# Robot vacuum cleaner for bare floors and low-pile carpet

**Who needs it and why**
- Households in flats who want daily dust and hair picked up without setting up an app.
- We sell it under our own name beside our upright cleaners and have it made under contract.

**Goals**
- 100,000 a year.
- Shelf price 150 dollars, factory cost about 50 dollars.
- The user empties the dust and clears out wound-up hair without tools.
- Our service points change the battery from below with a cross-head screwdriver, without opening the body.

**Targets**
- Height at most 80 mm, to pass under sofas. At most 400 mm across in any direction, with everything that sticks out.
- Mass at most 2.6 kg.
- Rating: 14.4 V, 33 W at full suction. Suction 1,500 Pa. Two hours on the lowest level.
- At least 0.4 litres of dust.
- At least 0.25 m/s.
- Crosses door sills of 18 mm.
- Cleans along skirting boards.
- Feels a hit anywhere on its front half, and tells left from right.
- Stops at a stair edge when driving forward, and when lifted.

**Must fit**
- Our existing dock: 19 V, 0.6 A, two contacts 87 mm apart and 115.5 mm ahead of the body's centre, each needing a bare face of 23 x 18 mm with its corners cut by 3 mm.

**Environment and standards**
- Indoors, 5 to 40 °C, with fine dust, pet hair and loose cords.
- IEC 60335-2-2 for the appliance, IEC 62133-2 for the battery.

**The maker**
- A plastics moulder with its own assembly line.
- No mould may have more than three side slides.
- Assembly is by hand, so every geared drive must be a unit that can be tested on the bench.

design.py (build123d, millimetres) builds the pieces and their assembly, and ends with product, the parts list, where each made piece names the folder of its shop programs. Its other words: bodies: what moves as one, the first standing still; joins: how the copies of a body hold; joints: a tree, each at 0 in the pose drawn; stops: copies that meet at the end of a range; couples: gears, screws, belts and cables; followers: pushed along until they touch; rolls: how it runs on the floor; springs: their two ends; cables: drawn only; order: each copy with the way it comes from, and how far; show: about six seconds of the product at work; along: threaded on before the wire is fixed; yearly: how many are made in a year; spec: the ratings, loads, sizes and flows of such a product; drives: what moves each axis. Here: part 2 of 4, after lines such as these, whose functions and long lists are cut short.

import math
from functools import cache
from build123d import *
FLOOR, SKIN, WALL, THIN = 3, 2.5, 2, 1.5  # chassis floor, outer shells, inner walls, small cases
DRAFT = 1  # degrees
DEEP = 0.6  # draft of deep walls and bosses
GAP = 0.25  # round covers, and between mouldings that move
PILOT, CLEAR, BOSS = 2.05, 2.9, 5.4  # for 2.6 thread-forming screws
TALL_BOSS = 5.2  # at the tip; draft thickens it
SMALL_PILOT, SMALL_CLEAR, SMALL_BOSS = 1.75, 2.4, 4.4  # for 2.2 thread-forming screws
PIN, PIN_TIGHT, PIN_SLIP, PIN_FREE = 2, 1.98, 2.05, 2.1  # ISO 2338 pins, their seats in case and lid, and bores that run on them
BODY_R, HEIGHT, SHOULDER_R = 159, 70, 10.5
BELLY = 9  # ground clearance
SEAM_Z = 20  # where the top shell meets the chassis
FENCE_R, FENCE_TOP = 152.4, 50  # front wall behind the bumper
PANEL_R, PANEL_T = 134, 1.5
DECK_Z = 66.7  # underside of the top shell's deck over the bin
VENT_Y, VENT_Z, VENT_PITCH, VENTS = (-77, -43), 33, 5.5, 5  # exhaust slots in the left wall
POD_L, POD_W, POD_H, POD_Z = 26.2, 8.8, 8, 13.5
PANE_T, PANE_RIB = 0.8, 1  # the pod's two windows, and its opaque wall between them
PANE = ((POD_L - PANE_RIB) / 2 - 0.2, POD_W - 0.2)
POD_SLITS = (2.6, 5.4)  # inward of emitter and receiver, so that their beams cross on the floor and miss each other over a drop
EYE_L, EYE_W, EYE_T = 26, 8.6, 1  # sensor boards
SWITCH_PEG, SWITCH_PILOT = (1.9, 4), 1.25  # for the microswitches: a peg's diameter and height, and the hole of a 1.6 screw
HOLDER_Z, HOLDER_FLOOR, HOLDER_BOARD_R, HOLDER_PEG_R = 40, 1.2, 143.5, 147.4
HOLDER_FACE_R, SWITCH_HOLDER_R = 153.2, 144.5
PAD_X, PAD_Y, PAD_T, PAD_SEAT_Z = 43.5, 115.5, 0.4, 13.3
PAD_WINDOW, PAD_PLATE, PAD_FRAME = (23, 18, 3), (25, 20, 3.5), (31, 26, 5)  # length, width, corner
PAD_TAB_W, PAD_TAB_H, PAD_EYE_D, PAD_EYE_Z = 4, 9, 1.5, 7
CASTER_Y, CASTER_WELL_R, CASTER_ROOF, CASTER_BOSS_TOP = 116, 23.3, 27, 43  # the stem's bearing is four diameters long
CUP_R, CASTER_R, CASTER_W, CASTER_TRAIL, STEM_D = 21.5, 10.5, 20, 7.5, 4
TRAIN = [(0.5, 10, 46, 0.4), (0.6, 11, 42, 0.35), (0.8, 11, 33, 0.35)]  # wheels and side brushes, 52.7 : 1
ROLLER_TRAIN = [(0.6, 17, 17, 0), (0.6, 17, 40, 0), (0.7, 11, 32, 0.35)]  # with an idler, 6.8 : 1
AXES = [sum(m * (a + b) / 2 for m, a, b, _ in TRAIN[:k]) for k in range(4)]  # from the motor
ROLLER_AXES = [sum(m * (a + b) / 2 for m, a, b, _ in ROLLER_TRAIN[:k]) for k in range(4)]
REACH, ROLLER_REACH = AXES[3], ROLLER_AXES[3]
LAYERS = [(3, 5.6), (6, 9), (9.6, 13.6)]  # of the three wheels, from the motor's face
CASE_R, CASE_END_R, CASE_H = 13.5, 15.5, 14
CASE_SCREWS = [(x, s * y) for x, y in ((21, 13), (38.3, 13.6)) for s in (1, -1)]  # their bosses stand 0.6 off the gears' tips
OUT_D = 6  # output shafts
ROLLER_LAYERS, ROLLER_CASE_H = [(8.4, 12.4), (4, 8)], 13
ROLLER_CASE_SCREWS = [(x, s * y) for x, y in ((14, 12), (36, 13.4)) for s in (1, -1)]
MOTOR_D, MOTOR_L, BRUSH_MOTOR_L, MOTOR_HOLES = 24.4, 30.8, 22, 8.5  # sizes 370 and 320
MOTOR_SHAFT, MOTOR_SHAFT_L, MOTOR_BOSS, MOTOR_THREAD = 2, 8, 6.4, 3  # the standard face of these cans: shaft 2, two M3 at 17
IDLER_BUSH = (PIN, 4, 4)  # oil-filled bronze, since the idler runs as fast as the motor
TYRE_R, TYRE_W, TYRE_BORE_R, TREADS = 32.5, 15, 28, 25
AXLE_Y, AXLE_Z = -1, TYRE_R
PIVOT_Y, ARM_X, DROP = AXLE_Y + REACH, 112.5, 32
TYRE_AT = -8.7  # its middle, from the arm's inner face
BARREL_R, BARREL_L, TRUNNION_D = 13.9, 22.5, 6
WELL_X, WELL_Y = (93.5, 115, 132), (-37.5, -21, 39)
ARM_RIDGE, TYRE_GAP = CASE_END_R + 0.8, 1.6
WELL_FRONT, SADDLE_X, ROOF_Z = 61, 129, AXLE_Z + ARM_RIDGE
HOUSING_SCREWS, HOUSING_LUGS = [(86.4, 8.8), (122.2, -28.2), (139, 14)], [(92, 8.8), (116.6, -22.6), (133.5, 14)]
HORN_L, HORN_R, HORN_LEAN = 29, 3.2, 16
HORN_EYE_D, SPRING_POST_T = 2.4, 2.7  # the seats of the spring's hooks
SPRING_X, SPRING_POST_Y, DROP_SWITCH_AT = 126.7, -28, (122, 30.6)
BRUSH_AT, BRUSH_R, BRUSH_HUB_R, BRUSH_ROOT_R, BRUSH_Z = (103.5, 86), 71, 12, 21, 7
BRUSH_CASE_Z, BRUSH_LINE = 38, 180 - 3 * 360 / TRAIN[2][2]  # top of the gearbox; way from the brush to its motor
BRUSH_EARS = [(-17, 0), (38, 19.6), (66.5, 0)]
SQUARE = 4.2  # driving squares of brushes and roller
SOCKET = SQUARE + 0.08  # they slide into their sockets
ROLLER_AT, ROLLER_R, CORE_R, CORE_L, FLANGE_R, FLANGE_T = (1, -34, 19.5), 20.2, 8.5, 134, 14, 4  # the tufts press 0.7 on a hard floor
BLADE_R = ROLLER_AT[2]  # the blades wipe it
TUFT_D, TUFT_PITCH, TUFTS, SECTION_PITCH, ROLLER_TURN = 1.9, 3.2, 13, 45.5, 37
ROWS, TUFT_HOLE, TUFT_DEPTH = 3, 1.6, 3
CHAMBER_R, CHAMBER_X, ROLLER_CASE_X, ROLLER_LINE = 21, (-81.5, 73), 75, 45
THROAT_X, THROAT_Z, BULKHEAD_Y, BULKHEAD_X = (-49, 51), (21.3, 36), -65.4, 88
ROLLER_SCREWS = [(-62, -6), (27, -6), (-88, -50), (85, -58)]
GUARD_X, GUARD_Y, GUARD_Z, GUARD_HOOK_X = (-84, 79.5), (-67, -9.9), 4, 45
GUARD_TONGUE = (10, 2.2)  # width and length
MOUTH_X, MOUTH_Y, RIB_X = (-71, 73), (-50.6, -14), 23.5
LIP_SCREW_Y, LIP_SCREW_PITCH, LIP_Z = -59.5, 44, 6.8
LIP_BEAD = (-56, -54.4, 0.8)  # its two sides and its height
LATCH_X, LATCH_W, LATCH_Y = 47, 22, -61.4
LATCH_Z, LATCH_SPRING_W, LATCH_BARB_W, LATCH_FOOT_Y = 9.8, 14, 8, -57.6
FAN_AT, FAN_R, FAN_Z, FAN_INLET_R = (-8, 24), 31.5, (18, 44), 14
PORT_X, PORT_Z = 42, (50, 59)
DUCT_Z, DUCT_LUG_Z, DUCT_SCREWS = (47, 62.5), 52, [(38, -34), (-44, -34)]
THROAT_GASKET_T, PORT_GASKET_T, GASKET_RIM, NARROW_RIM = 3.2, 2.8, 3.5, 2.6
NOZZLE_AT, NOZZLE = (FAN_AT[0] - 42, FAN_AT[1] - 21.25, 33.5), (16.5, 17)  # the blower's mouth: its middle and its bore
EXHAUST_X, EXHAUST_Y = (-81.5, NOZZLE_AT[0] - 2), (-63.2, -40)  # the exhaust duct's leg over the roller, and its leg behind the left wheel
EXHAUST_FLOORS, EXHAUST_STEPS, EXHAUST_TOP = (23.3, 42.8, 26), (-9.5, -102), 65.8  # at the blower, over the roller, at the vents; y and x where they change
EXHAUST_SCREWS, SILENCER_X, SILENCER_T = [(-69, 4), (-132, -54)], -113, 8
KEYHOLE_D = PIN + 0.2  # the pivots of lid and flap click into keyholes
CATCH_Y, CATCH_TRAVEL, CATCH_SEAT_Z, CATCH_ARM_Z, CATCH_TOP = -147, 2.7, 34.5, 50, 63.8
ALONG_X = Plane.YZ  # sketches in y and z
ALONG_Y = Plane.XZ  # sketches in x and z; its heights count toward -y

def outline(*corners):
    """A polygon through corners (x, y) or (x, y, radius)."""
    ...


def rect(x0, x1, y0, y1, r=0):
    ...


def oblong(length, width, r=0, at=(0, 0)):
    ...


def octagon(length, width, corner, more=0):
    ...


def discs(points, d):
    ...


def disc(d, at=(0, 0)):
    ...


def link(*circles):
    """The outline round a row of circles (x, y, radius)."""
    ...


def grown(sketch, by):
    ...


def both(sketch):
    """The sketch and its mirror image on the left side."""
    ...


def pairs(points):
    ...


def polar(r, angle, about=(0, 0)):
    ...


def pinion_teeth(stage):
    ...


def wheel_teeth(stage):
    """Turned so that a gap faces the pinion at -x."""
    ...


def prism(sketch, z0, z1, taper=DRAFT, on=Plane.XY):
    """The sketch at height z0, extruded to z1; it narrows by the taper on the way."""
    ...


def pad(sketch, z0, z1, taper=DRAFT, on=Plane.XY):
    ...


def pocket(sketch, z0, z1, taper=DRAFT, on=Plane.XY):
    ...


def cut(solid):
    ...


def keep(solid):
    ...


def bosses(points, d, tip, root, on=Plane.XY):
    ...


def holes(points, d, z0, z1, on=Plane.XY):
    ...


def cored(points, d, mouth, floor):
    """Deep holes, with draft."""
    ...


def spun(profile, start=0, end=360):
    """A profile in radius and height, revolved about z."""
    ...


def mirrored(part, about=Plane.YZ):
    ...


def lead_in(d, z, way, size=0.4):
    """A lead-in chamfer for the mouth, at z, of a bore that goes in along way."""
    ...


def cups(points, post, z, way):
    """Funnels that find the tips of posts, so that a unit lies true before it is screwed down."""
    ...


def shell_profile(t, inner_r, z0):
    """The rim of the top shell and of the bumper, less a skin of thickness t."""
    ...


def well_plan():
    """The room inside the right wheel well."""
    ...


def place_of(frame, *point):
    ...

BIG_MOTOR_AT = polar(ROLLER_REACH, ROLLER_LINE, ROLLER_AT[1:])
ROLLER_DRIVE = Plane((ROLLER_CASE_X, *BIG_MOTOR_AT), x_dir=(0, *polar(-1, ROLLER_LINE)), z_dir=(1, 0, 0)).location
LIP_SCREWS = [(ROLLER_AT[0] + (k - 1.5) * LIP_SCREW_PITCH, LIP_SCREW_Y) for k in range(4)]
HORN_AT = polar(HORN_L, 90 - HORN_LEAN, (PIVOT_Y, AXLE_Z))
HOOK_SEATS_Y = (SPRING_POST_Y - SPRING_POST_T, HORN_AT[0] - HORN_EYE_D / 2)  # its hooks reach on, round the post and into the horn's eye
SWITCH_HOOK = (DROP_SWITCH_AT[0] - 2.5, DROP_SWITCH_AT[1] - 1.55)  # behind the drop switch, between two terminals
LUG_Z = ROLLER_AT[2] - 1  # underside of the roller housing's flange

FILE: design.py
@cache
def make_charging_pad():
    """The solder tab stands up at -x."""
    x = -PAD_PLATE[0] / 2
    with BuildPart() as plate:
        pad(octagon(*PAD_PLATE) - rect(x - 1, x + 2 * PAD_T, -PAD_TAB_W / 2 - 1, PAD_TAB_W / 2 + 1), 0, PAD_T, 0)
        tab = outline((x + 3 * PAD_T, 0), (x + 3 * PAD_T, PAD_T), (x + PAD_T, PAD_T, PAD_T), (x + PAD_T, PAD_TAB_H), (x, PAD_TAB_H), (x, 0, 2 * PAD_T))
        pad(tab, -PAD_TAB_W / 2, PAD_TAB_W / 2, 0, ALONG_Y)
        holes([(0, PAD_EYE_Z)], PAD_EYE_D, x - 1, x + 1, ALONG_X)
    return plate.part


@cache
def make_cliff_pod():
    """An opaque cup. Its wall between emitter and receiver runs from the board down through the windows."""
    rim = SEAM_Z - POD_Z
    with BuildPart() as pod:
        pad(oblong(POD_L, POD_W, 1), rim, PANE_T, DEEP)
        pad(oblong(PANE_RIB, PANE[1]), PANE_T, 0, 0)
        pocket(oblong(POD_L - 2.2, POD_W - 2.2, 0.5), rim, PANE_T + 1.2)
        pad(disc(SMALL_BOSS) + oblong(1.2, POD_W - 2), POD_H - 0.15, PANE_T + 0.5, -DEEP)
        pocket(both(rect(*POD_SLITS, -2, 2, 0.5)), -1, PANE_T + 1.5, 0)
        holes([(0, 0)], SMALL_PILOT, 1.5, POD_H + 1)
    return pod.part


@cache
def make_cliff_window():
    """Sheet that lets infrared through."""
    with BuildPart() as pane:
        pad(oblong(*PANE, 0.8), 0, PANE_T, 0)
    return pane.part


def holder(back, inside):
    """A floor and two grooved cheeks, which slide down into a notch of the front wall. inside: the cheek's inner corners, from the front."""
    side = [(14.6, back), (14.6, 149.7), (10.8, 149.7), (10.8, 152), (14.6, 152), (14.6, HOLDER_FACE_R), (9.4, HOLDER_FACE_R)]
    pad(outline(*side[:-1], *[(-x, y) for x, y in side[-2::-1]]), 0, HOLDER_FLOOR, 0)
    pad(both(outline(*side, (9.4, 148.3), (12, 148.3), *inside)), HOLDER_FLOOR, FENCE_TOP - HOLDER_Z, DEEP)


@cache
def make_sensor_holder():
    """Its T-shaped baffle stops the emitter's reflection in the window, and gives each dock receiver its own side.."""
    back, face = HOLDER_BOARD_R - 1.4, HOLDER_BOARD_R + EYE_T
    slot = [(EYE_L / 2 + 0.1, y) for y in (face, HOLDER_BOARD_R - 0.05)]
    with BuildPart() as frame:
        holder(back, [(12, face), *slot, (11.5, slot[1][1]), (11.5, back)])
        pad(rect(-0.7, 0.7, face + 0.1, HOLDER_FACE_R) + rect(-4.4, 4.4, HOLDER_FACE_R - 1.2, HOLDER_FACE_R), HOLDER_FLOOR, FENCE_TOP - HOLDER_Z - 0.2, DEEP)
    return frame.part


@cache
def make_switch_holder():
    """It takes a bump switch on a peg and a screw."""
    screw, peg = pairs([(SUB_MICROSWITCH_LEVER_PITCH / 2, HOLDER_PEG_R)])
    with BuildPart() as frame:
        holder(SWITCH_HOLDER_R, [(12, SWITCH_HOLDER_R)])
        pad(disc(SWITCH_PEG[0], peg), HOLDER_FLOOR, HOLDER_FLOOR + SWITCH_PEG[1] - 1, 0)
        bosses([screw], 3.6, -1.8, 0)
        cored([screw], SWITCH_PILOT, HOLDER_FLOOR, -2)
    return frame.part


# Caster


CUP_Z, STEM_Z, STEM_GROOVE_Z = (7.5, CASTER_ROOF - 1), 2 * CASTER_R + 1, CASTER_BOSS_TOP + 0.2


def caster_dome(t):
    flat, rim = CUP_Z
    return spun(outline((0, flat + t), (15.5 - t / 2, flat + t, 8 - t), (CUP_R - t - 0.2, 14 + t / 2, 8 - t), (CUP_R - t, rim + t), (0, rim + t)))


def caster_bay(t):
    return rect(-CASTER_W / 2 - 0.6 - t, CASTER_W / 2 + 0.6 + t, CASTER_TRAIL - CASTER_R - 2.5 - t, 30, 2 + t) & disc(2 * (CUP_R - 1.9 + t / 2))


@cache
def make_caster_cup():
    (flat, rim), roof = CUP_Z, STEM_Z
    with BuildPart() as fork:
        pad(caster_bay(THIN), flat - 1, roof + THIN)
        pad(oblong(CASTER_W + 12, 5.4, at=(0, CASTER_TRAIL)), flat - 1, CASTER_R + 2.7)
        bosses([(0, 0)], STEM_D + 4, CASTER_ROOF, roof)
        keep(caster_dome(0.8) + prism(disc(12), rim, CASTER_ROOF + 1, 0))
    with BuildPart() as cup:
        add(caster_dome(0))
        cut(caster_dome(1.7))
        add(fork.part)
        pocket(caster_bay(0), flat - 1, roof)
        slot = disc(PIN_TIGHT, (CASTER_TRAIL, CASTER_R)) + outline(*[(CASTER_TRAIL + a, z) for a, z in ((-0.9, CASTER_R), (-1.3, 6), (1.3, 6), (0.9, CASTER_R))])
        pocket(slot, -14.2, 14.2, 0, ALONG_X)
        holes([(0, 0)], STEM_D - 0.06, flat, CASTER_ROOF + 1)
    return cup.part


def barrel(r, width, crown, bore):
    with BuildSketch() as s:
        with BuildLine():
            Polyline((r - crown, -width / 2), (bore / 2, -width / 2), (bore / 2, width / 2), (r - crown, width / 2))
            ThreePointArc((r - crown, width / 2), (r, 0), (r - crown, -width / 2))
        make_face()
    return spun(s.sketch)


@cache
def make_caster_wheel():
    with BuildPart() as wheel:
        add(barrel(CASTER_R, CASTER_W, 2.2, PIN_FREE))
        for side in (1, -1):
            cored([(0, 0)], PIN_FREE + 0.22, side * CASTER_W / 2, 0)
            pocket(disc(2 * CASTER_R - 7.4) - disc(5), side * (CASTER_W / 2 + 0.1), side)
    return wheel.part


CLIP_D, STEM_GROOVE, STEM_L = 3.2, (STEM_GROOVE_Z - STEM_Z, STEM_GROOVE_Z - STEM_Z + 0.65), STEM_GROOVE_Z - STEM_Z + 2.4
STEM_PROFILE = [(0, -1.3), (3, -1.3), (3.25, -1.05), (3.25, 0), (STEM_D / 2, 0), (STEM_D / 2, STEM_L - 0.4), (STEM_D / 2 - 0.4, STEM_L), (0, STEM_L)]


@cache
def make_caster_stem():
    """Its origin lies under the head."""
    with BuildPart() as stem:
        add(spun(outline(*STEM_PROFILE)))
        pocket(disc(2 * STEM_D) - disc(CLIP_D), *STEM_GROOVE, 0)
    return stem.part


# Gears. Each is drawn at its height in the gearbox, with z = 0 at the motor's face.


def gear_wheel(stage, z0, z1, hub):
    """Teeth on a rim, with a thinner web where the wheel is thick."""
    pad(wheel_teeth(stage), z0, z1, 0)
    rim = stage[0] * (stage[2] - 2.5 - 2 * stage[3]) - 3.6
    if z1 - z0 > 3.2:
        for face, way in ((z0, 1), (z1, -1)):
            pocket(disc(rim) - disc(hub), face - way * 0.1, face + way * (z1 - z0 - 2.2) / 2)


PINION_W, BIG_PINION_W = 5.5, 4.6
PINION_BORE, BIG_PINION_BORE, PINION_LEAD = MOTOR_SHAFT, 2.28, 0.25  # reamed; pressed on until flush with the shaft's end, with the shaft's tail on an anvil

def motor_pinion(stage, width, bore):
    with BuildPart() as pinion:
        pad(pinion_teeth(stage), 0, width, 0)
        holes([(0, 0)], bore, -1, width + 1)
        cut(lead_in(bore, 0, 1, PINION_LEAD))
    return pinion.part


@cache
def make_pinion():
    return motor_pinion(TRAIN[0], PINION_W, PINION_BORE)


@cache
def make_roller_pinion():
    return motor_pinion(ROLLER_TRAIN[0], BIG_PINION_W, BIG_PINION_BORE)


def compound_gear(k):
    with BuildPart() as gear:
        gear_wheel(TRAIN[k], *LAYERS[k], 7)
        pad(pinion_teeth(TRAIN[k + 1]), LAYERS[k][1], min(LAYERS[k + 1][1] + 0.3, LAYERS[2][1]), 0)
        holes([(0, 0)], PIN_FREE, 0, CASE_H)
        cut(lead_in(PIN_FREE, LAYERS[k][0], 1, 0.3))
    return gear.part


@cache
def make_first_gear():
    return compound_gear(0)


@cache
def make_second_gear():
    return compound_gear(1)


HUB_SEAT = (-14, -5.3)  # the wheel's seat on its shaft


def shaft_flats(more=0):
    return disc(OUT_D - 0.3 + more) & oblong(OUT_D + 1, 4.8 + more)


@cache
def make_axle_gear():
    z0, z1 = LAYERS[2]
    with BuildPart() as gear:
        gear_wheel(TRAIN[2], z0, z1, 8)
        pad(disc(8), z0, 3.2)
        pad(disc(OUT_D - 0.1), z1, z1 + 2.2, 0)
        pad(disc(OUT_D - 0.04), 3.2, HUB_SEAT[1], DEEP)
        pad(shaft_flats(), HUB_SEAT[1], HUB_SEAT[0], DEEP)
        cored([(0, 0)], PILOT, HUB_SEAT[0], -1)
        pocket(disc(3.2), z1 + 3, 1)
    return gear.part


BRUSH_SQUARE = (BRUSH_CASE_Z - 16, BRUSH_CASE_Z - BRUSH_Z - 2)
BEAD_Z, BEAD_H, BEAD_W = 14.5, 0.22, 2  # shallow enough to strip off the mould's core


def beads(z, width=BEAD_W, more=0):
    """Two ridges on the spring tongues of the side brush's socket, which click into a groove round the square."""
    crest = SQUARE / 2 - BEAD_H - more
    return prism(both(outline((crest, z), (crest + 0.6, z - 1), (crest + 0.6, z + 1))), -width / 2, width / 2, 0, ALONG_Y)


@cache
def make_brush_gear():
    z0, z1 = LAYERS[2]
    with BuildPart() as gear:
        gear_wheel(TRAIN[2], z0, z1, 8)
        pad(disc(OUT_D - 1.1), z0, z0 - 3, 0)
        pad(disc(OUT_D - 0.02), z1, BRUSH_SQUARE[0], DEEP)
        pad(oblong(SQUARE, SQUARE, 0.5), *BRUSH_SQUARE, DEEP)
        chamfer(gear.faces().sort_by(Axis.Z)[-1].edges(), 0.4)
        for turn in (0, 90):  # the brush clicks on whichever way it is turned
            cut(Rot(0, 0, turn) * beads(BRUSH_CASE_Z - BEAD_Z, OUT_D, 0.05))
        pocket(disc(2.6), z0 - 4, BRUSH_SQUARE[0] - 1, DEEP)
    return gear.part


@cache
def make_idler():
    with BuildPart() as gear:
        pad(wheel_teeth(ROLLER_TRAIN[0]), *ROLLER_LAYERS[0], 0)
        holes([(0, 0)], IDLER_BUSH[1] - 0.08, 0, CASE_H)
    return gear.part


@cache
def make_roller_compound_gear():
    with BuildPart() as gear:
        gear_wheel(ROLLER_TRAIN[1], *ROLLER_LAYERS[0], 8.6)
        pad(pinion_teeth(ROLLER_TRAIN[2]), ROLLER_LAYERS[1][0] - 0.3, ROLLER_LAYERS[0][0] + 1, 0)
        holes([(0, 0)], PIN_FREE, 0, CASE_H)
        cut(lead_in(PIN_FREE, ROLLER_LAYERS[1][0] - 0.3, 1, 0.3))
    return gear.part


@cache
def make_socket_gear():
    z0, z1 = ROLLER_LAYERS[1]
    with BuildPart() as gear:
        gear_wheel(ROLLER_TRAIN[2], z0, z1, 9.6)
        pad(disc(7.9), z0, -2.4, 0)
        pad(disc(3.9), z1, ROLLER_CASE_H + 1.6, 0)
        pocket(Rot(0, 0, ROLLER_TURN - ROLLER_LINE) * oblong(SOCKET, SOCKET, 0.3), -3, z1 - 2, DEEP)
    return gear.part


# Gearboxes


def case_plan(more=0):
    return link((0, 0, CASE_R + more), (REACH, 0, CASE_END_R + more))


def gear_case(plan, height, screws, motor_boss, motor_holes, thread):
    """An open case whose floor carries the motor."""
    pad(plan(), 0, height)
    pocket(plan(-THIN), THIN, height + 1, -DRAFT)
    pad(discs(screws, SMALL_BOSS + 0.1), 0, height)
    holes([(0, 0)], motor_boss + 0.1, -1, 3)
    holes([(0, motor_holes), (0, -motor_holes)], thread + 0.2, -1, 3)
    cored(screws, SMALL_PILOT, height, height - 7)


def pin_seats():
    """The case's ends of the two gear pins."""
    for x, (z, _), start in zip(AXES[1:], LAYERS, GEAR_PIN_Z):
        bosses([(x, 0)], 4.6, z - 0.2, 1)
        holes([(x, 0)], PIN_TIGHT, start, z)
        cut(Pos(x, 0) * lead_in(PIN_TIGHT, z - 0.2, -1, 0.2))


def spigot(plan, height, end, depth):
    """A lip round the motor's end of a lid. It enters the case before the pins reach the lid."""
    pad((plan(0.1 - THIN) - plan(-THIN - 1.2)) & rect(-BODY_R, end, -BODY_R, BODY_R), height, height - depth, 3)


def gear_lid():
    top = CASE_H + THIN
    pad(case_plan(), CASE_H, top, 0)
    pad(discs(CASE_SCREWS, SMALL_BOSS + 0.2), CASE_H, top, 0)
    pad(discs([(x, 0) for x in AXES[1:3]], 5), top, top + 1)
    spigot(case_plan, CASE_H, 16, 4.4)
    for x, start, tip in zip(AXES[1:], GEAR_PIN_Z, (LAYERS[1][1] + 0.5, LAYERS[2][1] + 0.15)):
        bosses([(x, 0)], 4.6, tip, CASE_H)
        holes([(x, 0)], PIN_SLIP, 0, start + GEAR_PIN_L + 0.3)
        cut(Pos(x, 0) * lead_in(PIN_SLIP, tip, 1, 0.3))
    holes(CASE_SCREWS, SMALL_CLEAR, CASE_H - 1, top + 1)


GEAR_PIN_Z, GEAR_PIN_L = (1, 3), 12


def arm_ridges():
    """They run across the arm at the axle; the upper one is its stop."""
    return discs([(REACH - 1, s * (ARM_RIDGE - 5)) for s in (1, -1)], 10) - case_plan(-0.8)


@cache
def make_arm_case():
    with BuildPart() as case:
        pad(disc(2 * BARREL_R), 0, THIN)
        gear_case(case_plan, CASE_H, CASE_SCREWS, MOTOR_BOSS, MOTOR_HOLES, MOTOR_THREAD)
        pin_seats()
        pad(arm_ridges(), 0, CASE_H, DEEP)
        pad(disc(2 * BARREL_R) - disc(MOTOR_D + 0.2), 0, -BARREL_L, DEEP)  # shrouds the motor and is the inner pivot
        pad(disc(13.6, (REACH, 0)), 0, -5)
        pad(disc(13.6, (REACH, 0)), 0, 3)
        cored([(REACH, 0)], 10.03, -5, 1)  # the bush wedges in its drafted seat
        cut(Pos(REACH, 0) * lead_in(10, -5, 1))
        holes([(REACH, 0)], OUT_D + 0.5, 0, 4)
    return case.part


@cache
def make_right_arm_lid():
    top, eye = CASE_H + THIN, polar(HORN_L, -90 - HORN_LEAN)
    with BuildPart() as lid:
        gear_lid()
        pad(arm_ridges() & rect(0, BODY_R, 0.2 - ARM_RIDGE, ARM_RIDGE - 0.2), CASE_H, top, 0)
        pad(link((0, 0, HORN_R), (*eye, HORN_R)) - disc(2 * CASE_R - 3), CASE_H, top, 0)  # the spring's horn
        pad(link((0, 0, HORN_R), (*eye, HORN_R)) - disc(2 * CASE_R + 0.8), CASE_H - 1, top, 0)
        holes([eye], HORN_EYE_D, 0, top + 1)
        pad(disc(TRUNNION_D + 3), top, SADDLE_X - ARM_X - 0.2, 0)
        pad(disc(TRUNNION_D), top, SADDLE_X - ARM_X + WALL + 0.3, 0)
        pocket(disc(2.8), CASE_H - 1, top + 2)
        pad(disc(OUT_D + 2.6, (REACH, 0)), top, top + 1.7)
        holes([(REACH, 0)], OUT_D + 0.1, 0, top + 0.6)
        cut(Pos(REACH, 0) * lead_in(OUT_D + 0.1, CASE_H, 1, 0.3))
    return lid.part


def make_left_arm_lid():
    return mirrored(make_right_arm_lid(), Plane.XZ)


@cache
def make_right_brush_case():
    with BuildPart() as case:
        for (x, y), root in zip(BRUSH_EARS, ((-12, 0), (38, 14.5), (REACH + 14.5, 0))):
            pad(link((x, y, 3.9), (*root, 4.1)), 0, THIN, 0)
        cups(BRUSH_EARS[::2], TALL_BOSS, THIN, 1)
        gear_case(case_plan, CASE_H, CASE_SCREWS, MOTOR_BOSS, MOTOR_HOLES, MOTOR_THREAD)
        pin_seats()
        bosses([(REACH, 0)], 8, LAYERS[2][0] - 0.2, 1)
        cored([(REACH, 0)], OUT_D - 0.88, LAYERS[2][0], THIN)
        holes(BRUSH_EARS, CLEAR, -1, 3)
    return case.part


def make_left_brush_case():
    return mirrored(make_right_brush_case(), Plane.XZ)


FELT_D, FELT_T = 14, 1.5


@cache
def make_brush_lid():
    with BuildPart() as lid:
        gear_lid()
        pad(disc(OUT_D + 4, (REACH, 0)), CASE_H + THIN, BRUSH_CASE_Z - SEAM_Z - FELT_T + 0.2)
        holes([(REACH, 0)], OUT_D + 0.1, 0, BRUSH_CASE_Z)
        cut(Pos(REACH, 0) * lead_in(OUT_D + 0.1, CASE_H, 1))
    return lid.part


def roller_case_plan(more=0):
    return link((0, 0, 13.5 + more), (ROLLER_AXES[2], 0, 14.6 + more), (ROLLER_REACH, 0, 13.4 + more))


ROLLER_PIN_Z, SOCKET_BUSH_Z = 1.5, -0.3


@cache
def make_roller_case():
    with BuildPart() as case:
        gear_case(roller_case_plan, ROLLER_CASE_H, ROLLER_CASE_SCREWS, DC_MOTOR_BOSS, DC_MOTOR_SCREWS[1], DC_MOTOR_THREAD)
        cored(ROLLER_CASE_SCREWS[:2], SMALL_PILOT, 0, ROLLER_CASE_H - 6)
        for x, z in zip(ROLLER_AXES[1:], (ROLLER_LAYERS[0][0] - 0.2, ROLLER_LAYERS[1][0] - 0.5)):
            bosses([(x, 0)], 4.6, z, 1)
            holes([(x, 0)], PIN_TIGHT, ROLLER_PIN_Z, z + 1)
            cut(Pos(x, 0) * lead_in(PIN_TIGHT, z, -1, 0.2))
        pad(disc(15, (ROLLER_REACH, 0)), 0, -2)
        pad(disc(15, (ROLLER_REACH, 0)), 0, ROLLER_LAYERS[1][0] - 0.3)
        cored([(ROLLER_REACH, 0)], 11.99, ROLLER_LAYERS[1][0], SOCKET_BUSH_Z)  # the gear keeps the bush in
        holes([(ROLLER_REACH, 0)], 8.4, -3, 0)
    return case.part


@cache
def make_roller_lid():
    top, pins = ROLLER_CASE_H + THIN, [(x, 0) for x in ROLLER_AXES[1:3]]
    with BuildPart() as lid:
        pad(roller_case_plan() + discs(ROLLER_CASE_SCREWS, SMALL_BOSS + 0.2), ROLLER_CASE_H, top, 0)
        pad(discs(pins, 5), top, top + 0.6, 0)
        pad(discs(pins, 4.6), ROLLER_CASE_H, ROLLER_LAYERS[0][1] + 0.2, 0)
        pad(disc(6.6, (ROLLER_REACH, 0)), top, top + 1.6)
        spigot(roller_case_plan, ROLLER_CASE_H, 9, 3)
        holes(pins, PIN_SLIP, 0, ROLLER_PIN_Z + GEAR_PIN_L + 0.3)
        with Locations(*pins):
            cut(lead_in(PIN_SLIP, ROLLER_LAYERS[0][1] + 0.2, 1, 0.2))
        holes([(ROLLER_REACH, 0)], 4.1, 0, top + 0.3)
        cut(Pos(ROLLER_REACH, 0) * lead_in(4.1, ROLLER_CASE_H, 1, 0.3))
        holes(ROLLER_CASE_SCREWS, SMALL_CLEAR, 0, top + 1)
    return lid.part


# Wheels

HUB_KEYS = 5
RIDGE_R, RIDGE_Z = TYRE_BORE_R + 1.1, (-6, -4)  # with the keys, it locks the tyre that is moulded over it; from the tyre's middle


def hub_keys():
    with BuildSketch() as s:
        with PolarLocations(TYRE_BORE_R, HUB_KEYS):
            Rectangle(1.8, 2)
    return s.sketch


@cache
def make_hub():
    inner, outer = TYRE_AT - TYRE_W / 2, TYRE_AT + TYRE_W / 2
    face = inner - 1.8
    with BuildPart() as hub:
        z0, z1 = (TYRE_AT + z for z in RIDGE_Z)
        add(spun(outline((0, face), (TYRE_BORE_R - 1.5, face), (TYRE_BORE_R + 0.2, inner - 0.9), (TYRE_BORE_R + 0.3, z0), (RIDGE_R, z0), (RIDGE_R, z1), (TYRE_BORE_R + 0.3, z1),
                         (TYRE_BORE_R + 0.1, outer), (TYRE_BORE_R - 1.5, outer), (TYRE_BORE_R - 1.7, inner), (4.7, inner), (4.5, HUB_SEAT[1]), (0, HUB_SEAT[1]))))
        pad(hub_keys(), z1, outer - 1, DEEP)
        with BuildSketch() as spokes:
            with PolarLocations(15.5, 6, 15):
                Rectangle(23, 1.2)
        pad(spokes.sketch, inner, inner + 6, DEEP)
        pocket(shaft_flats(0.06), HUB_SEAT[1], HUB_SEAT[0], DEEP)
        pocket(disc(5.6), face - 1, HUB_SEAT[0] - THIN)
        holes([(0, 0)], CLEAR, face, 0)
    return hub.part


@cache
def make_tyre():
    """It is moulded over the hub, so the tread runs at the size of its mould."""
    half, bore = TYRE_W / 2, TYRE_BORE_R
    with BuildPart() as tyre:
        add(spun(outline((bore, -half), (TYRE_R - 0.1, -half, 0.8), (TYRE_R, 0), (TYRE_R - 0.1, half, 0.8), (bore, half))))
        for side in (1, -1):  # two staggered rows of blocks
            with BuildSketch() as notches:
                with PolarLocations(TYRE_R, TREADS, 90 * side / TREADS):
                    Rectangle(3.2, 3.6)
            pocket(notches.sketch, side * (half + 1), side * 1.1)
        cut(Pos(0, 0, -TYRE_AT) * make_hub())
    return tyre.part


@cache
def make_right_wheel_housing():
    """It carries the upper halves of the pivot bearings, the spring's post and the drop switch."""
    pivot, top = (PIVOT_Y, AXLE_Z), ROOF_Z + THIN + 0.3

    def form(t, z0, z1):
        crown = prism(rect(WELL_X[0] - t, ARM_X + 0.5 + t, -50, 50), z0, HEIGHT, DEEP) & prism(disc(2 * (TYRE_R + TYRE_GAP + t), (AXLE_Y, AXLE_Z)), 0, BODY_R, 0, ALONG_X)
        return prism(grown(well_plan(), t) if t else well_plan(), z0, z1, DEEP) + crown

    with BuildPart() as housing:
        add(form(1.7, AXLE_Z, top))
        for at, root in zip(HOUSING_SCREWS, HOUSING_LUGS):
            pad(link((*at, 4.2), (*root, 4.3)), AXLE_Z, AXLE_Z + WALL, 0)
            length, way = math.dist(at, root), math.degrees(math.atan2(at[1] - root[1], at[0] - root[0]))
            cheeks = prism(rect(-3, length, 2.6, 4.2) + rect(-3, length, -4.2, -2.6), AXLE_Z, top, DEEP)  # they carry the wheel's load from the wall to the screw
            slope = outline((-3, AXLE_Z), (length, AXLE_Z), (length, AXLE_Z + WALL + 0.2), (0, AXLE_Z + 9), (-3, AXLE_Z + 9))
            add(Pos(*root) * Rot(0, 0, way) * (cheeks & prism(slope, -5, 5, 0, ALONG_Y)))
        cut(form(0, AXLE_Z - 1, ROOF_Z))
        holes(HOUSING_SCREWS, CLEAR, AXLE_Z - 1, top)
        pocket(disc(2 * BARREL_R + 0.1, pivot), WELL_X[0] - 3, WELL_X[0] + 3, 0, ALONG_X)
        pocket(disc(TRUNNION_D + 0.3, pivot), SADDLE_X - 1, SADDLE_X + 3, 0, ALONG_X)
        pocket(rect(ARM_X + CASE_H - 1.6, SADDLE_X - 0.5, PIVOT_Y - 10.5, PIVOT_Y + 11.6), ROOF_Z - 1, top + 1, 0)  # slot for the horn
        y, z, wall, seat = SPRING_POST_Y, HORN_AT[1], WELL_Y[1] - 1, HOOK_SEATS_Y[0]
        post = outline((y - 7, AXLE_Z), (wall, AXLE_Z), (wall, top), (y, z - 4.5), (y - 0.1, z + 3.2), (seat + 0.1, z + 3.2), (seat, z - 1), (y - 4.1, z - 1), (y - 4.2, z + 1), (y - 5.4, z + 1))
        add(prism(post, SPRING_X - 2, SPRING_X + 2, 0, ALONG_X) & prism(rect(SPRING_X - 1.5, SPRING_X + 1.5, y - 9, 0), AXLE_Z, HEIGHT, DEEP))
        # two pegs and a hook for the switch
        x, y = DROP_SWITCH_AT
        pad(discs([(x + s * SUB_MICROSWITCH_LEVER_PITCH / 2, y) for s in (1, -1)], SWITCH_PEG[0]), top - 1, top + SWITCH_PEG[1], 0)
        barb = top + SUB_MICROSWITCH_LEVER_T + 0.05
        pocket(oblong(3.6, 1.3, at=(SWITCH_HOOK[0], SWITCH_HOOK[1] + 0.6)), ROOF_Z - 1, top + 1, 0)
        hook = outline((-1.2, top - 1), (-0.1, top - 1), (0, barb), (0.55, barb), (0.55, barb + 0.3), (-0.2, barb + 1.3), (-1, barb + 1.3))
        pad(Pos(SWITCH_HOOK[1], 0) * hook, SWITCH_HOOK[0] - 1.5, SWITCH_HOOK[0] + 1.5, 0, ALONG_X)
    return housing.part


def make_left_wheel_housing():
    return mirrored(make_right_wheel_housing())


# Side brushes

ARMS = (90, 210, 330)


@cache
def make_bristles():
    """A bundle of nylon filaments along +x, which droops and presses on the floor."""

    def section(x, z, width, thick):
        ridges = [((k / 8 - 0.5) * width, thick / 2 + 0.022 * width * (k % 2)) for k in range(9)]
        return ALONG_X.offset(x) * outline(*[(y, z - t) for y, t in ridges], *[(y, z + t) for y, t in ridges[::-1]])

    with BuildPart() as bundle:
        pad(oblong(4.4, 1.8, 0.5, (0, BRUSH_Z)), BRUSH_HUB_R - 1, BRUSH_ROOT_R + 0.5, 0, ALONG_X)
        loft([section(BRUSH_ROOT_R + 0.4, BRUSH_Z, 4.2, 1.3), section(BRUSH_R, 0.4, 7, 1.4)], ruled=True)
    return bundle.part


@cache
def make_brush_hub():
    top, mouth, boss = BRUSH_Z + WALL, BRUSH_CASE_Z - BRUSH_SQUARE[0], 8.6
    with BuildPart() as hub:
        pad(disc(2 * BRUSH_HUB_R), BRUSH_Z, top, 0)
        pad(disc(2 * BRUSH_HUB_R) - disc(2 * BRUSH_HUB_R - 2.8), top, 15)  # skirt against hair
        pad(disc(boss), top, mouth)
        add(spun(outline((0, BRUSH_Z - 1.8), (4.5, BRUSH_Z - 1.8, 3), (7.4, BRUSH_Z), (0, BRUSH_Z))))
        arm = outline((4.5, -4), (17, -3.5), (BRUSH_ROOT_R, -3.1), (BRUSH_ROOT_R, 3.1), (17, 3.5), (4.5, 4))
        for angle in ARMS:
            pad(Rot(0, 0, angle) * arm, BRUSH_Z, BRUSH_Z - 1.9, 12)
            pad(Rot(0, 0, angle) * arm, BRUSH_Z, top, 3)
            cut(Rot(0, 0, angle) * make_bristles())
            pocket(Rot(0, 0, angle + 60) * outline((5.6, -1.2), (8.6, -2.6), (8.6, 2.6), (5.6, 1.2)), BRUSH_Z - 2, BRUSH_Z + 0.8, 3)
        pocket(oblong(SOCKET, SOCKET, 0.5), mouth, BRUSH_Z + 1, DEEP)
        pocket(oblong(boss + 1, SOCKET) - oblong(boss + 2, BEAD_W), mouth, top, DEEP)  # slits: two sides of the socket spring, the other two drive
        add(beads(BEAD_Z))
    return hub.part


@cache
def make_felt_ring():
    with BuildPart() as ring:
        pad(disc(FELT_D) - disc(OUT_D), 0, FELT_T, 0)
    return ring.part


# Main roller: z along it from its middle, toward the drive

SLOT_R, SLOT_FOOT, SLOT_NECK, CORE_BORE = (5.5, 7), 3.6, 2.2, 6


def slot_section(less=0, top=CORE_R + 1):
    (r0, r1), foot, neck = SLOT_R, SLOT_FOOT / 2 - less, SLOT_NECK / 2 - less
    side = [(r0 + less, foot), (r1 - less, foot), (r1 - less, neck), (top, neck)]
    return outline(*side, *[(x, -y) for x, y in side[::-1]])


def core_section():
    with BuildSketch() as s:
        Circle(CORE_R)
        Rectangle(CORE_BORE, CORE_BORE, mode=Mode.SUBTRACT)
        with PolarLocations(0, ROWS, 180 / ROWS):
            add(slot_section(), mode=Mode.SUBTRACT)
    return s.sketch


def chevron(z):
    """Degrees by which the tuft at z leads its row."""
    half = TUFT_PITCH * (TUFTS - 1) / 2
    if abs(z) <= SECTION_PITCH / 2:
        return 10 - 25 * abs(z) / half
    return -25 * (abs(z) - SECTION_PITCH) / half


TUFT_Z = [s * SECTION_PITCH + (k - (TUFTS - 1) / 2) * TUFT_PITCH for s in (-1, 0, 1) for k in range(TUFTS)]
TUFT_SEATS = [Rot(0, 0, 360 / ROWS * row + chevron(z)) * Pos(CORE_R - TUFT_DEPTH, 0, z) * Rot(0, 90, 0) for row in range(ROWS) for z in TUFT_Z]  # z points outward


@cache
def make_roller_core():
    r = TUFT_HOLE / 2
    with BuildPart() as core:
        pad(core_section(), -CORE_L / 2, CORE_L / 2, 0)
        with Locations(*TUFT_SEATS):
            cut(spun(outline((0, -0.6 * r), (r, 0), (r, TUFT_DEPTH + 1), (0, TUFT_DEPTH + 1))))
    return core.part


@cache
def make_tuft():
    """Filaments, folded over a wire anchor that bites into a hole of the core; they spread toward the tip."""
    r, length = TUFT_HOLE / 2 + 0.02, ROLLER_R - CORE_R + TUFT_DEPTH
    with BuildPart() as tuft:
        add(spun(outline((0, 0), (r, 0), (r, TUFT_DEPTH), (TUFT_D / 2, length), (0, length))))
    return tuft.part


BLADE_SPANS = [(-66.5, -25.5), (-21.5, 0, 21.5), (25.5, 66.5)]


def blade_line(z):
    """Root and tip of the blade at z."""
    return (CORE_R + 0.3, 0), polar(BLADE_R, 0.5 * chevron(z))


@cache
def make_blade():
    def section(z):
        (x0, y0), (x1, y1) = blade_line(z)
        return Pos(0, 0, z) * outline((x0, y0 - 0.8), (x1, y1 - 0.45), (x1, y1 + 0.45), (x0, y0 + 0.8))

    with BuildPart() as blade:
        pad(slot_section(0.05, CORE_R + 0.3), -CORE_L / 2 + 0.05, CORE_L / 2 - 0.05, 0)
        for span in BLADE_SPANS:
            loft([section(z) for z in span], ruled=True)
    return blade.part


def roller_cap():
    """z = 0 on the core's end; its plug points to -z, and is cemented into the core."""
    pad(disc(2 * FLANGE_R), 0, THIN, 0)
    pad(disc(2 * FLANGE_R) - disc(2 * FLANGE_R - 2.6), THIN, FLANGE_T)
    pad(oblong(CORE_BORE - 0.1, CORE_BORE - 0.1, 0.5), 0, -6, DEEP)
    pad(disc(7), THIN, FLANGE_T)


@cache
def make_drive_cap():
    with BuildPart() as cap:
        roller_cap()
        pad(oblong(SQUARE, SQUARE, 0.5), FLANGE_T, FLANGE_T + 5, DEEP)
        chamfer(cap.faces().sort_by(Axis.Z)[-1].edges(), 0.35)
        pocket(disc(3.2), -7, FLANGE_T - 1.5)
    return cap.part


@cache
def make_idle_cap():
    with BuildPart() as cap:
        roller_cap()
        holes([(0, 0)], 2.96, -5, FLANGE_T + 1)
    return cap.part


PLATE_X, PLATE_T = ROLLER_AT[0] - CORE_L / 2 - FLANGE_T - FELT_T, 4.5


@cache
def make_bearing_plate():
    """It carries the roller's idle end."""
    r, foot = CHAMBER_R - 0.2, GUARD_Z + 1.6 - ROLLER_AT[2]
    plan = (disc(2 * r) & rect(-r, r, -5, r)) + outline((-r + 1, -4), (-13.5, foot), (13.5, foot), (r - 1, -4))
    with BuildPart() as plate:
        pad(plan, 0, THIN, 0)
        pad(plan - grown(plan, -THIN), THIN, PLATE_T)
        pad(disc(9.4), THIN, PLATE_T + 0.7)
        holes([(0, 0)], 5.95, -1, 4)
        holes([(0, 0)], 3.4, 0, PLATE_T - 0.3)
    return plate.part


def chamber(t):
    """The room round the roller, grown by t."""
    _, y, z = ROLLER_AT
    r, low = CHAMBER_R + t, 13 if t > 0.9 else 12
    lean = 0.08 if t > 0.9 else -0.08
    section = (disc(2 * r, (y, z)) & rect(y - r, y + r, z, z + r)) + outline((y - r, z), (y - r + lean, low), (y + r - lean, low), (y + r, z))
    return prism(section, -BODY_R, BODY_R, 0, ALONG_X) & prism(rect(CHAMBER_X[0] - t, CHAMBER_X[1] + 0.1 + t / 2, -90, 20), low, HEIGHT, DEEP)


def bulkhead(z0, z1, widest):
    return prism(outline((BULKHEAD_Y, z0), (BULKHEAD_Y + THIN, z0), (BULKHEAD_Y + 1.8, widest), (BULKHEAD_Y + THIN, z1), (BULKHEAD_Y, z1)), -BULKHEAD_X, BULKHEAD_X, 0, ALONG_X)


def throat():
    return prism(rect(*THROAT_X, *THROAT_Z, 3), -BULKHEAD_Y + 1, -ROLLER_AT[1] + 8, DEEP, ALONG_Y)


def end_wall_x(z):
    """The drafted inner face of the wall that carries the roller's gearbox."""
    return CHAMBER_X[1] + abs(z - ROLLER_AT[2]) * math.tan(math.radians(DEEP))


def latch_windows():
    return both(oblong(LATCH_BARB_W + 1, 3.6, at=(LATCH_X, LATCH_Z + 1.75)))


BULKHEAD_JOINT = 42
DRIVE_SCREWS = [place_of(ROLLER_DRIVE, x, y, 0)[1:] for x, y in ROLLER_CASE_SCREWS[:2]]


@cache
def make_roller_housing():
    _, y, z = ROLLER_AT
    outer = CHAMBER_R + 1.8
    with BuildPart() as housing:
        add(chamber(1.8))
        add(bulkhead(BELLY + FLOOR + 0.2, BULKHEAD_JOINT, z))
        pad(both(oblong(LATCH_SPRING_W + 1, THIN, at=(LATCH_X, BULKHEAD_Y + THIN / 2))), BELLY + FLOOR + 1, LIP_Z + 0.8, DEEP)  # eyes for the guard's latches
        pad(rect(THROAT_X[0] - 1.8, THROAT_X[1] + 1.8, BULKHEAD_Y + 0.5, y), z, THROAT_Z[1] + 1.8, DEEP)
        flange = rect(CHAMBER_X[0] - 1.8, ROLLER_CASE_X, BULKHEAD_Y + 0.5, y + outer + 1)
        for at, root in zip(ROLLER_SCREWS, ((-62, -11), (27, -11), (-83, -50), (83, -61))):
            flange += link((*at, 4), (*root, 4.1))
        pad(flange, LUG_Z, LUG_Z + WALL, 0)
        cups(ROLLER_SCREWS[:2], BOSS, LUG_Z, -1)
        bosses(DUCT_SCREWS, BOSS, DUCT_LUG_Z, z + CHAMBER_R)
        end = outline((y - outer, 8.4), (y + outer - 1, 8.4), (y + outer - 1, LUG_Z), (-2, LUG_Z), (-2, 36), (-18, 51.5), (-27, 51.5), (y - 12, z + 19), (y - outer, z + 4))
        thickness = outline((end_wall_x(0), 0), (CHAMBER_X[1], z), (end_wall_x(HEIGHT), HEIGHT), (ROLLER_CASE_X, HEIGHT), (ROLLER_CASE_X, 0))
        add(prism(end - disc(DC_MOTOR_D + 0.8, BIG_MOTOR_AT), 0, BODY_R, 0, ALONG_X) & prism(thickness, -BODY_R, BODY_R, 0, ALONG_Y))
        cut(chamber(0))
        cut(throat())
        pocket(both(oblong(GUARD_TONGUE[0] + 1, 4, at=(GUARD_HOOK_X, y + CHAMBER_R + 1))), BELLY + FLOOR - 1, BELLY + FLOOR + 2.4)  # room for the guard's tongues
        holes([(y, z)], 15.2, CHAMBER_X[1] - 1, ROLLER_CASE_X + 1, ALONG_X)
        holes(DRIVE_SCREWS, SMALL_CLEAR, CHAMBER_X[1], ROLLER_CASE_X + 1, ALONG_X)
        pocket(latch_windows(), -BULKHEAD_Y + 1, -BULKHEAD_Y - 2.5, 0, ALONG_Y)
        holes(ROLLER_SCREWS, CLEAR, 0, z + 3)
        cored(DUCT_SCREWS, PILOT, DUCT_LUG_Z, z + outer)
    return housing.part


def latch_notches():
    return both(rect(LATCH_X - LATCH_W / 2 - 0.2, LATCH_X + LATCH_W / 2 + 0.2, GUARD_Y[0] - 1, LATCH_Y))

@cache
def make_guard():
    (x0, x1), (y0, y1), (m0, m1) = GUARD_X, GUARD_Y, MOUTH_Y
    z, t = GUARD_Z, 1.6
    with BuildPart() as guard:
        # end pieces with their skids, and the bars before and behind the mouth
        side = outline((y0, 7.2), (LIP_SCREW_Y, z), (-19, z), (y1, 7.4), (y1, BELLY), (-19.3, z + t), (LIP_SCREW_Y + 0.3, z + t), (y0, BELLY - 0.2))
        for a, b in ((x0, MOUTH_X[0]), (MOUTH_X[1], x1)):
            pad(side, a, b, 0, ALONG_X)
        for x in (-77, 76):
            pad(rect(x - 0.8, x + 0.8, -54, -24.5, 0.7), z + 0.5, z - 0.8, 0)
        pad(outline((m1, 5.9), (y1, 7.4), (y1, BELLY), (m1, 7.6)), MOUTH_X[0] - 1, MOUTH_X[1] + 1, 0, ALONG_X)
        pad(outline((y0, LIP_Z), (m0, LIP_Z), (m0, LIP_Z + 0.5), (m0 - 1.4, LIP_Z + 1.8), (y0, LIP_Z + 1.8)), MOUTH_X[0] - 1, MOUTH_X[1] - 0.2, 0, ALONG_X)
        for a, b in ((MOUTH_X[0] - 1.5, MOUTH_X[0]), (MOUTH_X[1], MOUTH_X[1] + 1.5)):
            pad(rect(a, b, y0 + 5, m0 - (8 if a > 0 else 0)), z + 1.2, LIP_Z + 1, 0)
        pad(rect(MOUTH_X[1] - 1, MOUTH_X[1] + 1.5, y0 + 5, m0 - 8), LIP_Z, LIP_Z + 1.8, 0)
        for s in (1, -1):  # ribs that keep cords out
            pad(outline((m0 - 0.4, LIP_Z + 0.8), (m0 - 0.4, LIP_Z), (m0, LIP_Z), (m0 + 2.5, z), (-18, z), (m1 + 0.5, 6.1), (m1 + 0.5, 7.4), (-18.5, z + 1.8), (m0 + 3.3, z + 1.8)),
                ROLLER_AT[0] + s * RIB_X - 0.8, ROLLER_AT[0] + s * RIB_X + 0.8, 0, ALONG_X)
        # rims under the roller housing, lugs before its bulkhead, and the rib behind the bearing plate
        pad(both(oblong(5, 1.6, at=(LATCH_X - 15, BULKHEAD_Y + THIN + 0.85))), LIP_Z + 1, BELLY + FLOOR + 2.2)
        pad(rect(x0 + 4, MOUTH_X[1] - 0.3, y1 - 1.4, y1), 7.6, 12.8)
        pad(rect(MOUTH_X[0] - 1, MOUTH_X[1] - 0.3, -56.8, -55.2), LIP_Z + 1, 12.8)
        pad(rect(x0, x0 + THIN, -57, -16), z + 1.5, 12.8)
        pad(oblong(THIN, 8, at=(PLATE_X - PLATE_T - 0.9, ROLLER_AT[1])), z + 1, 11)
        bosses(LIP_SCREWS, SMALL_BOSS, 13.5, LIP_Z + 1)
        keep(prism(outline((x0, y0), (x1, y0), (x1, y1 + 1, 4.3), (x0, y1 + 1, 4.3)), 0, SEAM_Z, 0))
        seat, tip = BELLY + FLOOR + 0.05, y1 + GUARD_TONGUE[1]  # two tongues go over the chassis floor, and the guard is swung up on them
        tongue = outline((y1 - 1.2, 8), (y1, 8), (y1 + 0.1, seat), (tip, seat), (tip, seat + 0.9), (tip - 0.6, seat + THIN), (y1 - 1.2, seat + THIN))
        for x in (-GUARD_HOOK_X, GUARD_HOOK_X):
            pad(tongue, x - GUARD_TONGUE[0] / 2, x + GUARD_TONGUE[0] / 2, 0, ALONG_X)
        cored(LIP_SCREWS, SMALL_PILOT, LIP_Z, 14)
        pocket(latch_notches() + both(rect(LATCH_X - LATCH_SPRING_W / 2 - 0.2, LATCH_X + LATCH_SPRING_W / 2 + 0.2, LATCH_Y - 1, LATCH_FOOT_Y)), 0, SEAM_Z, 0)
    return guard.part


@cache
def make_clamp_strip():
    y0, y1 = GUARD_Y[0], MOUTH_Y[0] - 1
    with BuildPart() as strip:
        pad(outline((y0, LIP_Z - 0.9), (LIP_SCREW_Y, GUARD_Z), (y1, GUARD_Z), (y1, LIP_Z - 0.9), (LIP_BEAD[0] - 0.1, LIP_Z - 0.9), (LIP_BEAD[0] - 0.1, LIP_Z), (y0, LIP_Z)), MOUTH_X[0] + 0.2, MOUTH_X[1] - 0.2, 0, ALONG_X)
        pocket(latch_notches(), 0, SEAM_Z, 0)
        pocket(both(rect(LATCH_X - LATCH_W / 2 - 0.2, LATCH_X + LATCH_W / 2 + 0.2, LATCH_Y - 1, LATCH_FOOT_Y + 0.1)), LIP_Z + 1, LIP_Z - 1.1, 0)
        pocket(rect(*GUARD_X, LIP_BEAD[0] - 0.1, LIP_BEAD[1] + 0.1), LIP_Z, LIP_Z - 1 - LIP_BEAD[2], 0)
        holes(LIP_SCREWS, SMALL_CLEAR, 0, SEAM_Z)
        holes(LIP_SCREWS, 4.8, 0, LIP_Z - 1.2)
    return strip.part


LIP_L = MOUTH_X[1] - MOUTH_X[0] - 0.6
LIP_SECTION = [(LIP_BEAD[0], LIP_Z - 1 - LIP_BEAD[2]), (LIP_BEAD[1], LIP_Z - 1 - LIP_BEAD[2]), (LIP_BEAD[1], LIP_Z - 1), (-51.5, LIP_Z - 1), (-51.5, 3.5), (-49.1, 0),
               (-48.4, 0.3), (-50.4, 3.7), (-50.7, LIP_Z), (LIP_BEAD[0], LIP_Z)]  # its edge reaches the floor, and its bead lies in a groove of the clamp strip


@cache
def make_lip():
    with BuildPart() as lip:
        pad(outline(*LIP_SECTION), -LIP_L / 2, LIP_L / 2, 0, ALONG_X)
    return lip.part


def hairpin_width():
    return prism(rect(-LATCH_SPRING_W / 2, LATCH_SPRING_W / 2, -BODY_R, 0), LIP_Z - 1.1, LUG_Z, DEEP)


@cache
def make_guard_latch():
    """A hairpin spring, with its foot clamped under the guard. About 5 N forward on the tabs, through 1.5 of their 2.1 of travel, draws the barb out of the roller housing's eye."""
    eye, top, t = BULKHEAD_Y + THIN, LUG_Z - 0.7, 1.2
    free, fast, knee = eye + 0.2, LATCH_FOOT_Y - 0.4, LIP_Z + 0.4
    hairpin = outline((fast, LIP_Z - 0.5), (fast - 0.2, top, 2), (free + 0.2, top, 2), (free, knee), (free + t, knee), (free + t + 0.2, top - t, 0.9),
                      (fast - t - 0.2, top - t, 0.9), (fast - t, LIP_Z - 0.5))
    barb = outline((free + 0.5, LATCH_Z), (eye - 0.8, LATCH_Z), (eye - 0.8, LATCH_Z + 0.5), (free + 0.5, LATCH_Z + 3))
    rear = GUARD_Y[0] + 0.4
    tab = outline((free + t, knee + 1.2), (free, knee + 1.2), (free, knee), (rear, knee), (rear, GUARD_Z + 0.1), (rear + 1.4, GUARD_Z + 0.1), (rear + 1.5, knee - t), (free + t, knee - t))
    with BuildPart() as latch:
        pad(rect(-LATCH_W / 2, LATCH_W / 2, LATCH_Y + 0.2, LATCH_FOOT_Y) - rect(-LATCH_SPRING_W / 2, LATCH_SPRING_W / 2, LATCH_Y, fast - t), LIP_Z - 1.1, LIP_Z, 0)
        add(prism(hairpin, -LATCH_W, LATCH_W, 0, ALONG_X) & hairpin_width())
        pad(barb, -LATCH_BARB_W / 2, LATCH_BARB_W / 2, 0, ALONG_X)
        for s in (1, -1):
            pad(tab, s * (LATCH_BARB_W / 2 + 0.5), s * (LATCH_SPRING_W / 2 - 0.2), 0, ALONG_X)
            pad(tab & rect(rear, free + 0.2, 0, knee), s * (LATCH_SPRING_W / 2 - 0.2), s * LATCH_W / 2, 0, ALONG_X)
    return latch.part


# Air path


def duct_plan(t, rear):
    (x, y), r = FAN_AT, FAN_INLET_R + 3 + t
    return outline((-PORT_X - t, rear), (PORT_X + t, rear), (PORT_X + t - 0.2, BULKHEAD_Y + 5), polar(r, 20, FAN_AT), polar(r, 160, FAN_AT), (-PORT_X - t + 0.2, BULKHEAD_Y + 5)) + (
        disc(2 * r, FAN_AT) & rect(x - r, x + r, polar(r, 20, FAN_AT)[1], y + r))


def duct_room():
    z0, z1 = PORT_Z
    side = outline((BULKHEAD_Y - 1, z0 - 1.3), (50, z0 - 0.1), (50, DUCT_Z[1] - 2.6), (BULKHEAD_Y - 1, DUCT_Z[1] - 1.4))
    return prism(duct_plan(0, BULKHEAD_Y - 1), 0, HEIGHT, 0) & prism(side, -BODY_R, BODY_R, 0, ALONG_X)


@cache
def make_duct():
    with BuildPart() as duct:
        for z in DUCT_Z:
            pad(duct_plan(1.8, BULKHEAD_Y + 0.5), DUCT_LUG_Z + 1, z)
        add(bulkhead(BULKHEAD_JOINT + 0.2, DECK_Z - 0.4, DUCT_LUG_Z + 1))
        pad(link((*DUCT_SCREWS[0], 4), (*DUCT_SCREWS[1], 4.05)), DUCT_LUG_Z, DUCT_LUG_Z + WALL, 0)
        cups(DUCT_SCREWS, BOSS, DUCT_LUG_Z, -1)
        cut(duct_room())
        holes([FAN_AT], 2 * FAN_INLET_R, DUCT_Z[0] - 1, PORT_Z[0] + 1)
        holes(DUCT_SCREWS, CLEAR, 0, HEIGHT)
    return duct.part


def exhaust_form(t=0):
    """The outside of the exhaust duct, less a wall of thickness t. The deck of the top shell closes it."""
    (x0, x1), (y0, y1), (step_y, step_x) = EXHAUST_X, EXHAUST_Y, EXHAUST_STEPS
    front, flare = NOZZLE_AT[1] + NOZZLE[0] / 2 + 4, VENT_Y[0] - 3
    plan = outline((x1, front, 3), (x0, front, 10), (x0, y1, 3), (-170, y1), (-170, flare), (-132, flare), (-122, y0), (x1, y0, 12))
    floors = [z + t for z in EXHAUST_FLOORS]
    with BuildPart() as form:
        pad(grown(plan, -t) if t else plan, HEIGHT, 0, DEEP)
        pocket(rect(step_x - t, 0, -BODY_R, step_y + t), floors[1], -1, -DEEP)
        pocket(rect(x0 - 5, 0, -BODY_R, BODY_R), 0, floors[0], 0)
        pocket(rect(-200, x0 - 5, -BODY_R, BODY_R), 0, floors[2], 0)
    return form.part


def nozzle_opening():
    return prism(oblong(*NOZZLE, 1.5, NOZZLE_AT[1:]), NOZZLE_AT[0], EXHAUST_X[1] - 3, 0, ALONG_X)


@cache
def make_exhaust_duct():
    """A trough from the blower to the vents, which keeps the spent air away from boards, motors and sensors."""
    with BuildPart() as duct:
        add(exhaust_form())
        cut(exhaust_form(THIN))
        keep(spun(shell_profile(SKIN + 0.3, 0, SEAM_Z)))
        pocket(disc(2 * (PANEL_R + WALL + 2 * GAP)), EXHAUST_TOP, HEIGHT, 0)
        cut(nozzle_opening())
        for at, z in zip(EXHAUST_SCREWS, EXHAUST_FLOORS[::2]):
            cups([at], BOSS, z, -1)
        holes(EXHAUST_SCREWS, CLEAR, 0, EXHAUST_FLOORS[1])
    return duct.part


SILENCER = (EXHAUST_Y[1] - EXHAUST_Y[0] - 2 * THIN, EXHAUST_TOP - EXHAUST_FLOORS[2] - THIN)


@cache
def make_exhaust_filter():
    """Open-cell foam across the duct, which also quiets the blower."""
    with BuildPart() as foam:
        pad(oblong(*SILENCER, 1), 0, SILENCER_T, 0)
    return foam.part


def gasket_plan(width, height, rim=GASKET_RIM):
    return oblong(width + 2 * rim, height + 2 * rim, 3) - oblong(width, height, 1.5)


THROAT_GASKET = (THROAT_X[1] - THROAT_X[0], THROAT_Z[1] - THROAT_Z[0])
PORT_GASKET = (2 * PORT_X, PORT_Z[1] - PORT_Z[0] + 3.5)
OUTLET_GASKET = (2 * PORT_X, PORT_Z[1] - PORT_Z[0])
FAN_SEAL_D, FAN_SEAL_T = 37, 4


@cache
def make_throat_gasket():
    with BuildPart() as gasket:
        pad(gasket_plan(*THROAT_GASKET), 0, THROAT_GASKET_T, 0)
    return gasket.part


@cache
def make_port_gasket():
    with BuildPart() as gasket:
        pad(gasket_plan(*PORT_GASKET), 0, PORT_GASKET_T, 0)
    return gasket.part


@cache
def make_outlet_gasket():
    """It seals the filter tray to the bin's outlet."""
    with BuildPart() as gasket:
        pad(gasket_plan(*OUTLET_GASKET, NARROW_RIM), 0, THROAT_GASKET_T, 0)
    return gasket.part


@cache
def make_nozzle_gasket():
    with BuildPart() as gasket:
        pad(gasket_plan(*NOZZLE, NARROW_RIM), 0, THROAT_GASKET_T, 0)
    return gasket.part


@cache
def make_fan_seal():
    with BuildPart() as seal:
        pad(disc(FAN_SEAL_D) - disc(2 * FAN_INLET_R), 0, FAN_SEAL_T, 0)
    return seal.part


# Bin


def catch_well(more=0):
    return rect(-9 - more, 9 + more, CATCH_Y - 5.6 - more, CATCH_Y + 5.5 + more, 1 + more)


def keyhole(y, z, top):
    return disc(KEYHOLE_D, (y, z)) + outline((y - 0.9, z), (y + 0.9, z), (y + 1.1, top), (y - 1.1, top))


def bin_ports():
    return rect(*THROAT_X, *THROAT_Z, 3) + rect(-PORT_X, PORT_X, *PORT_Z, 2)
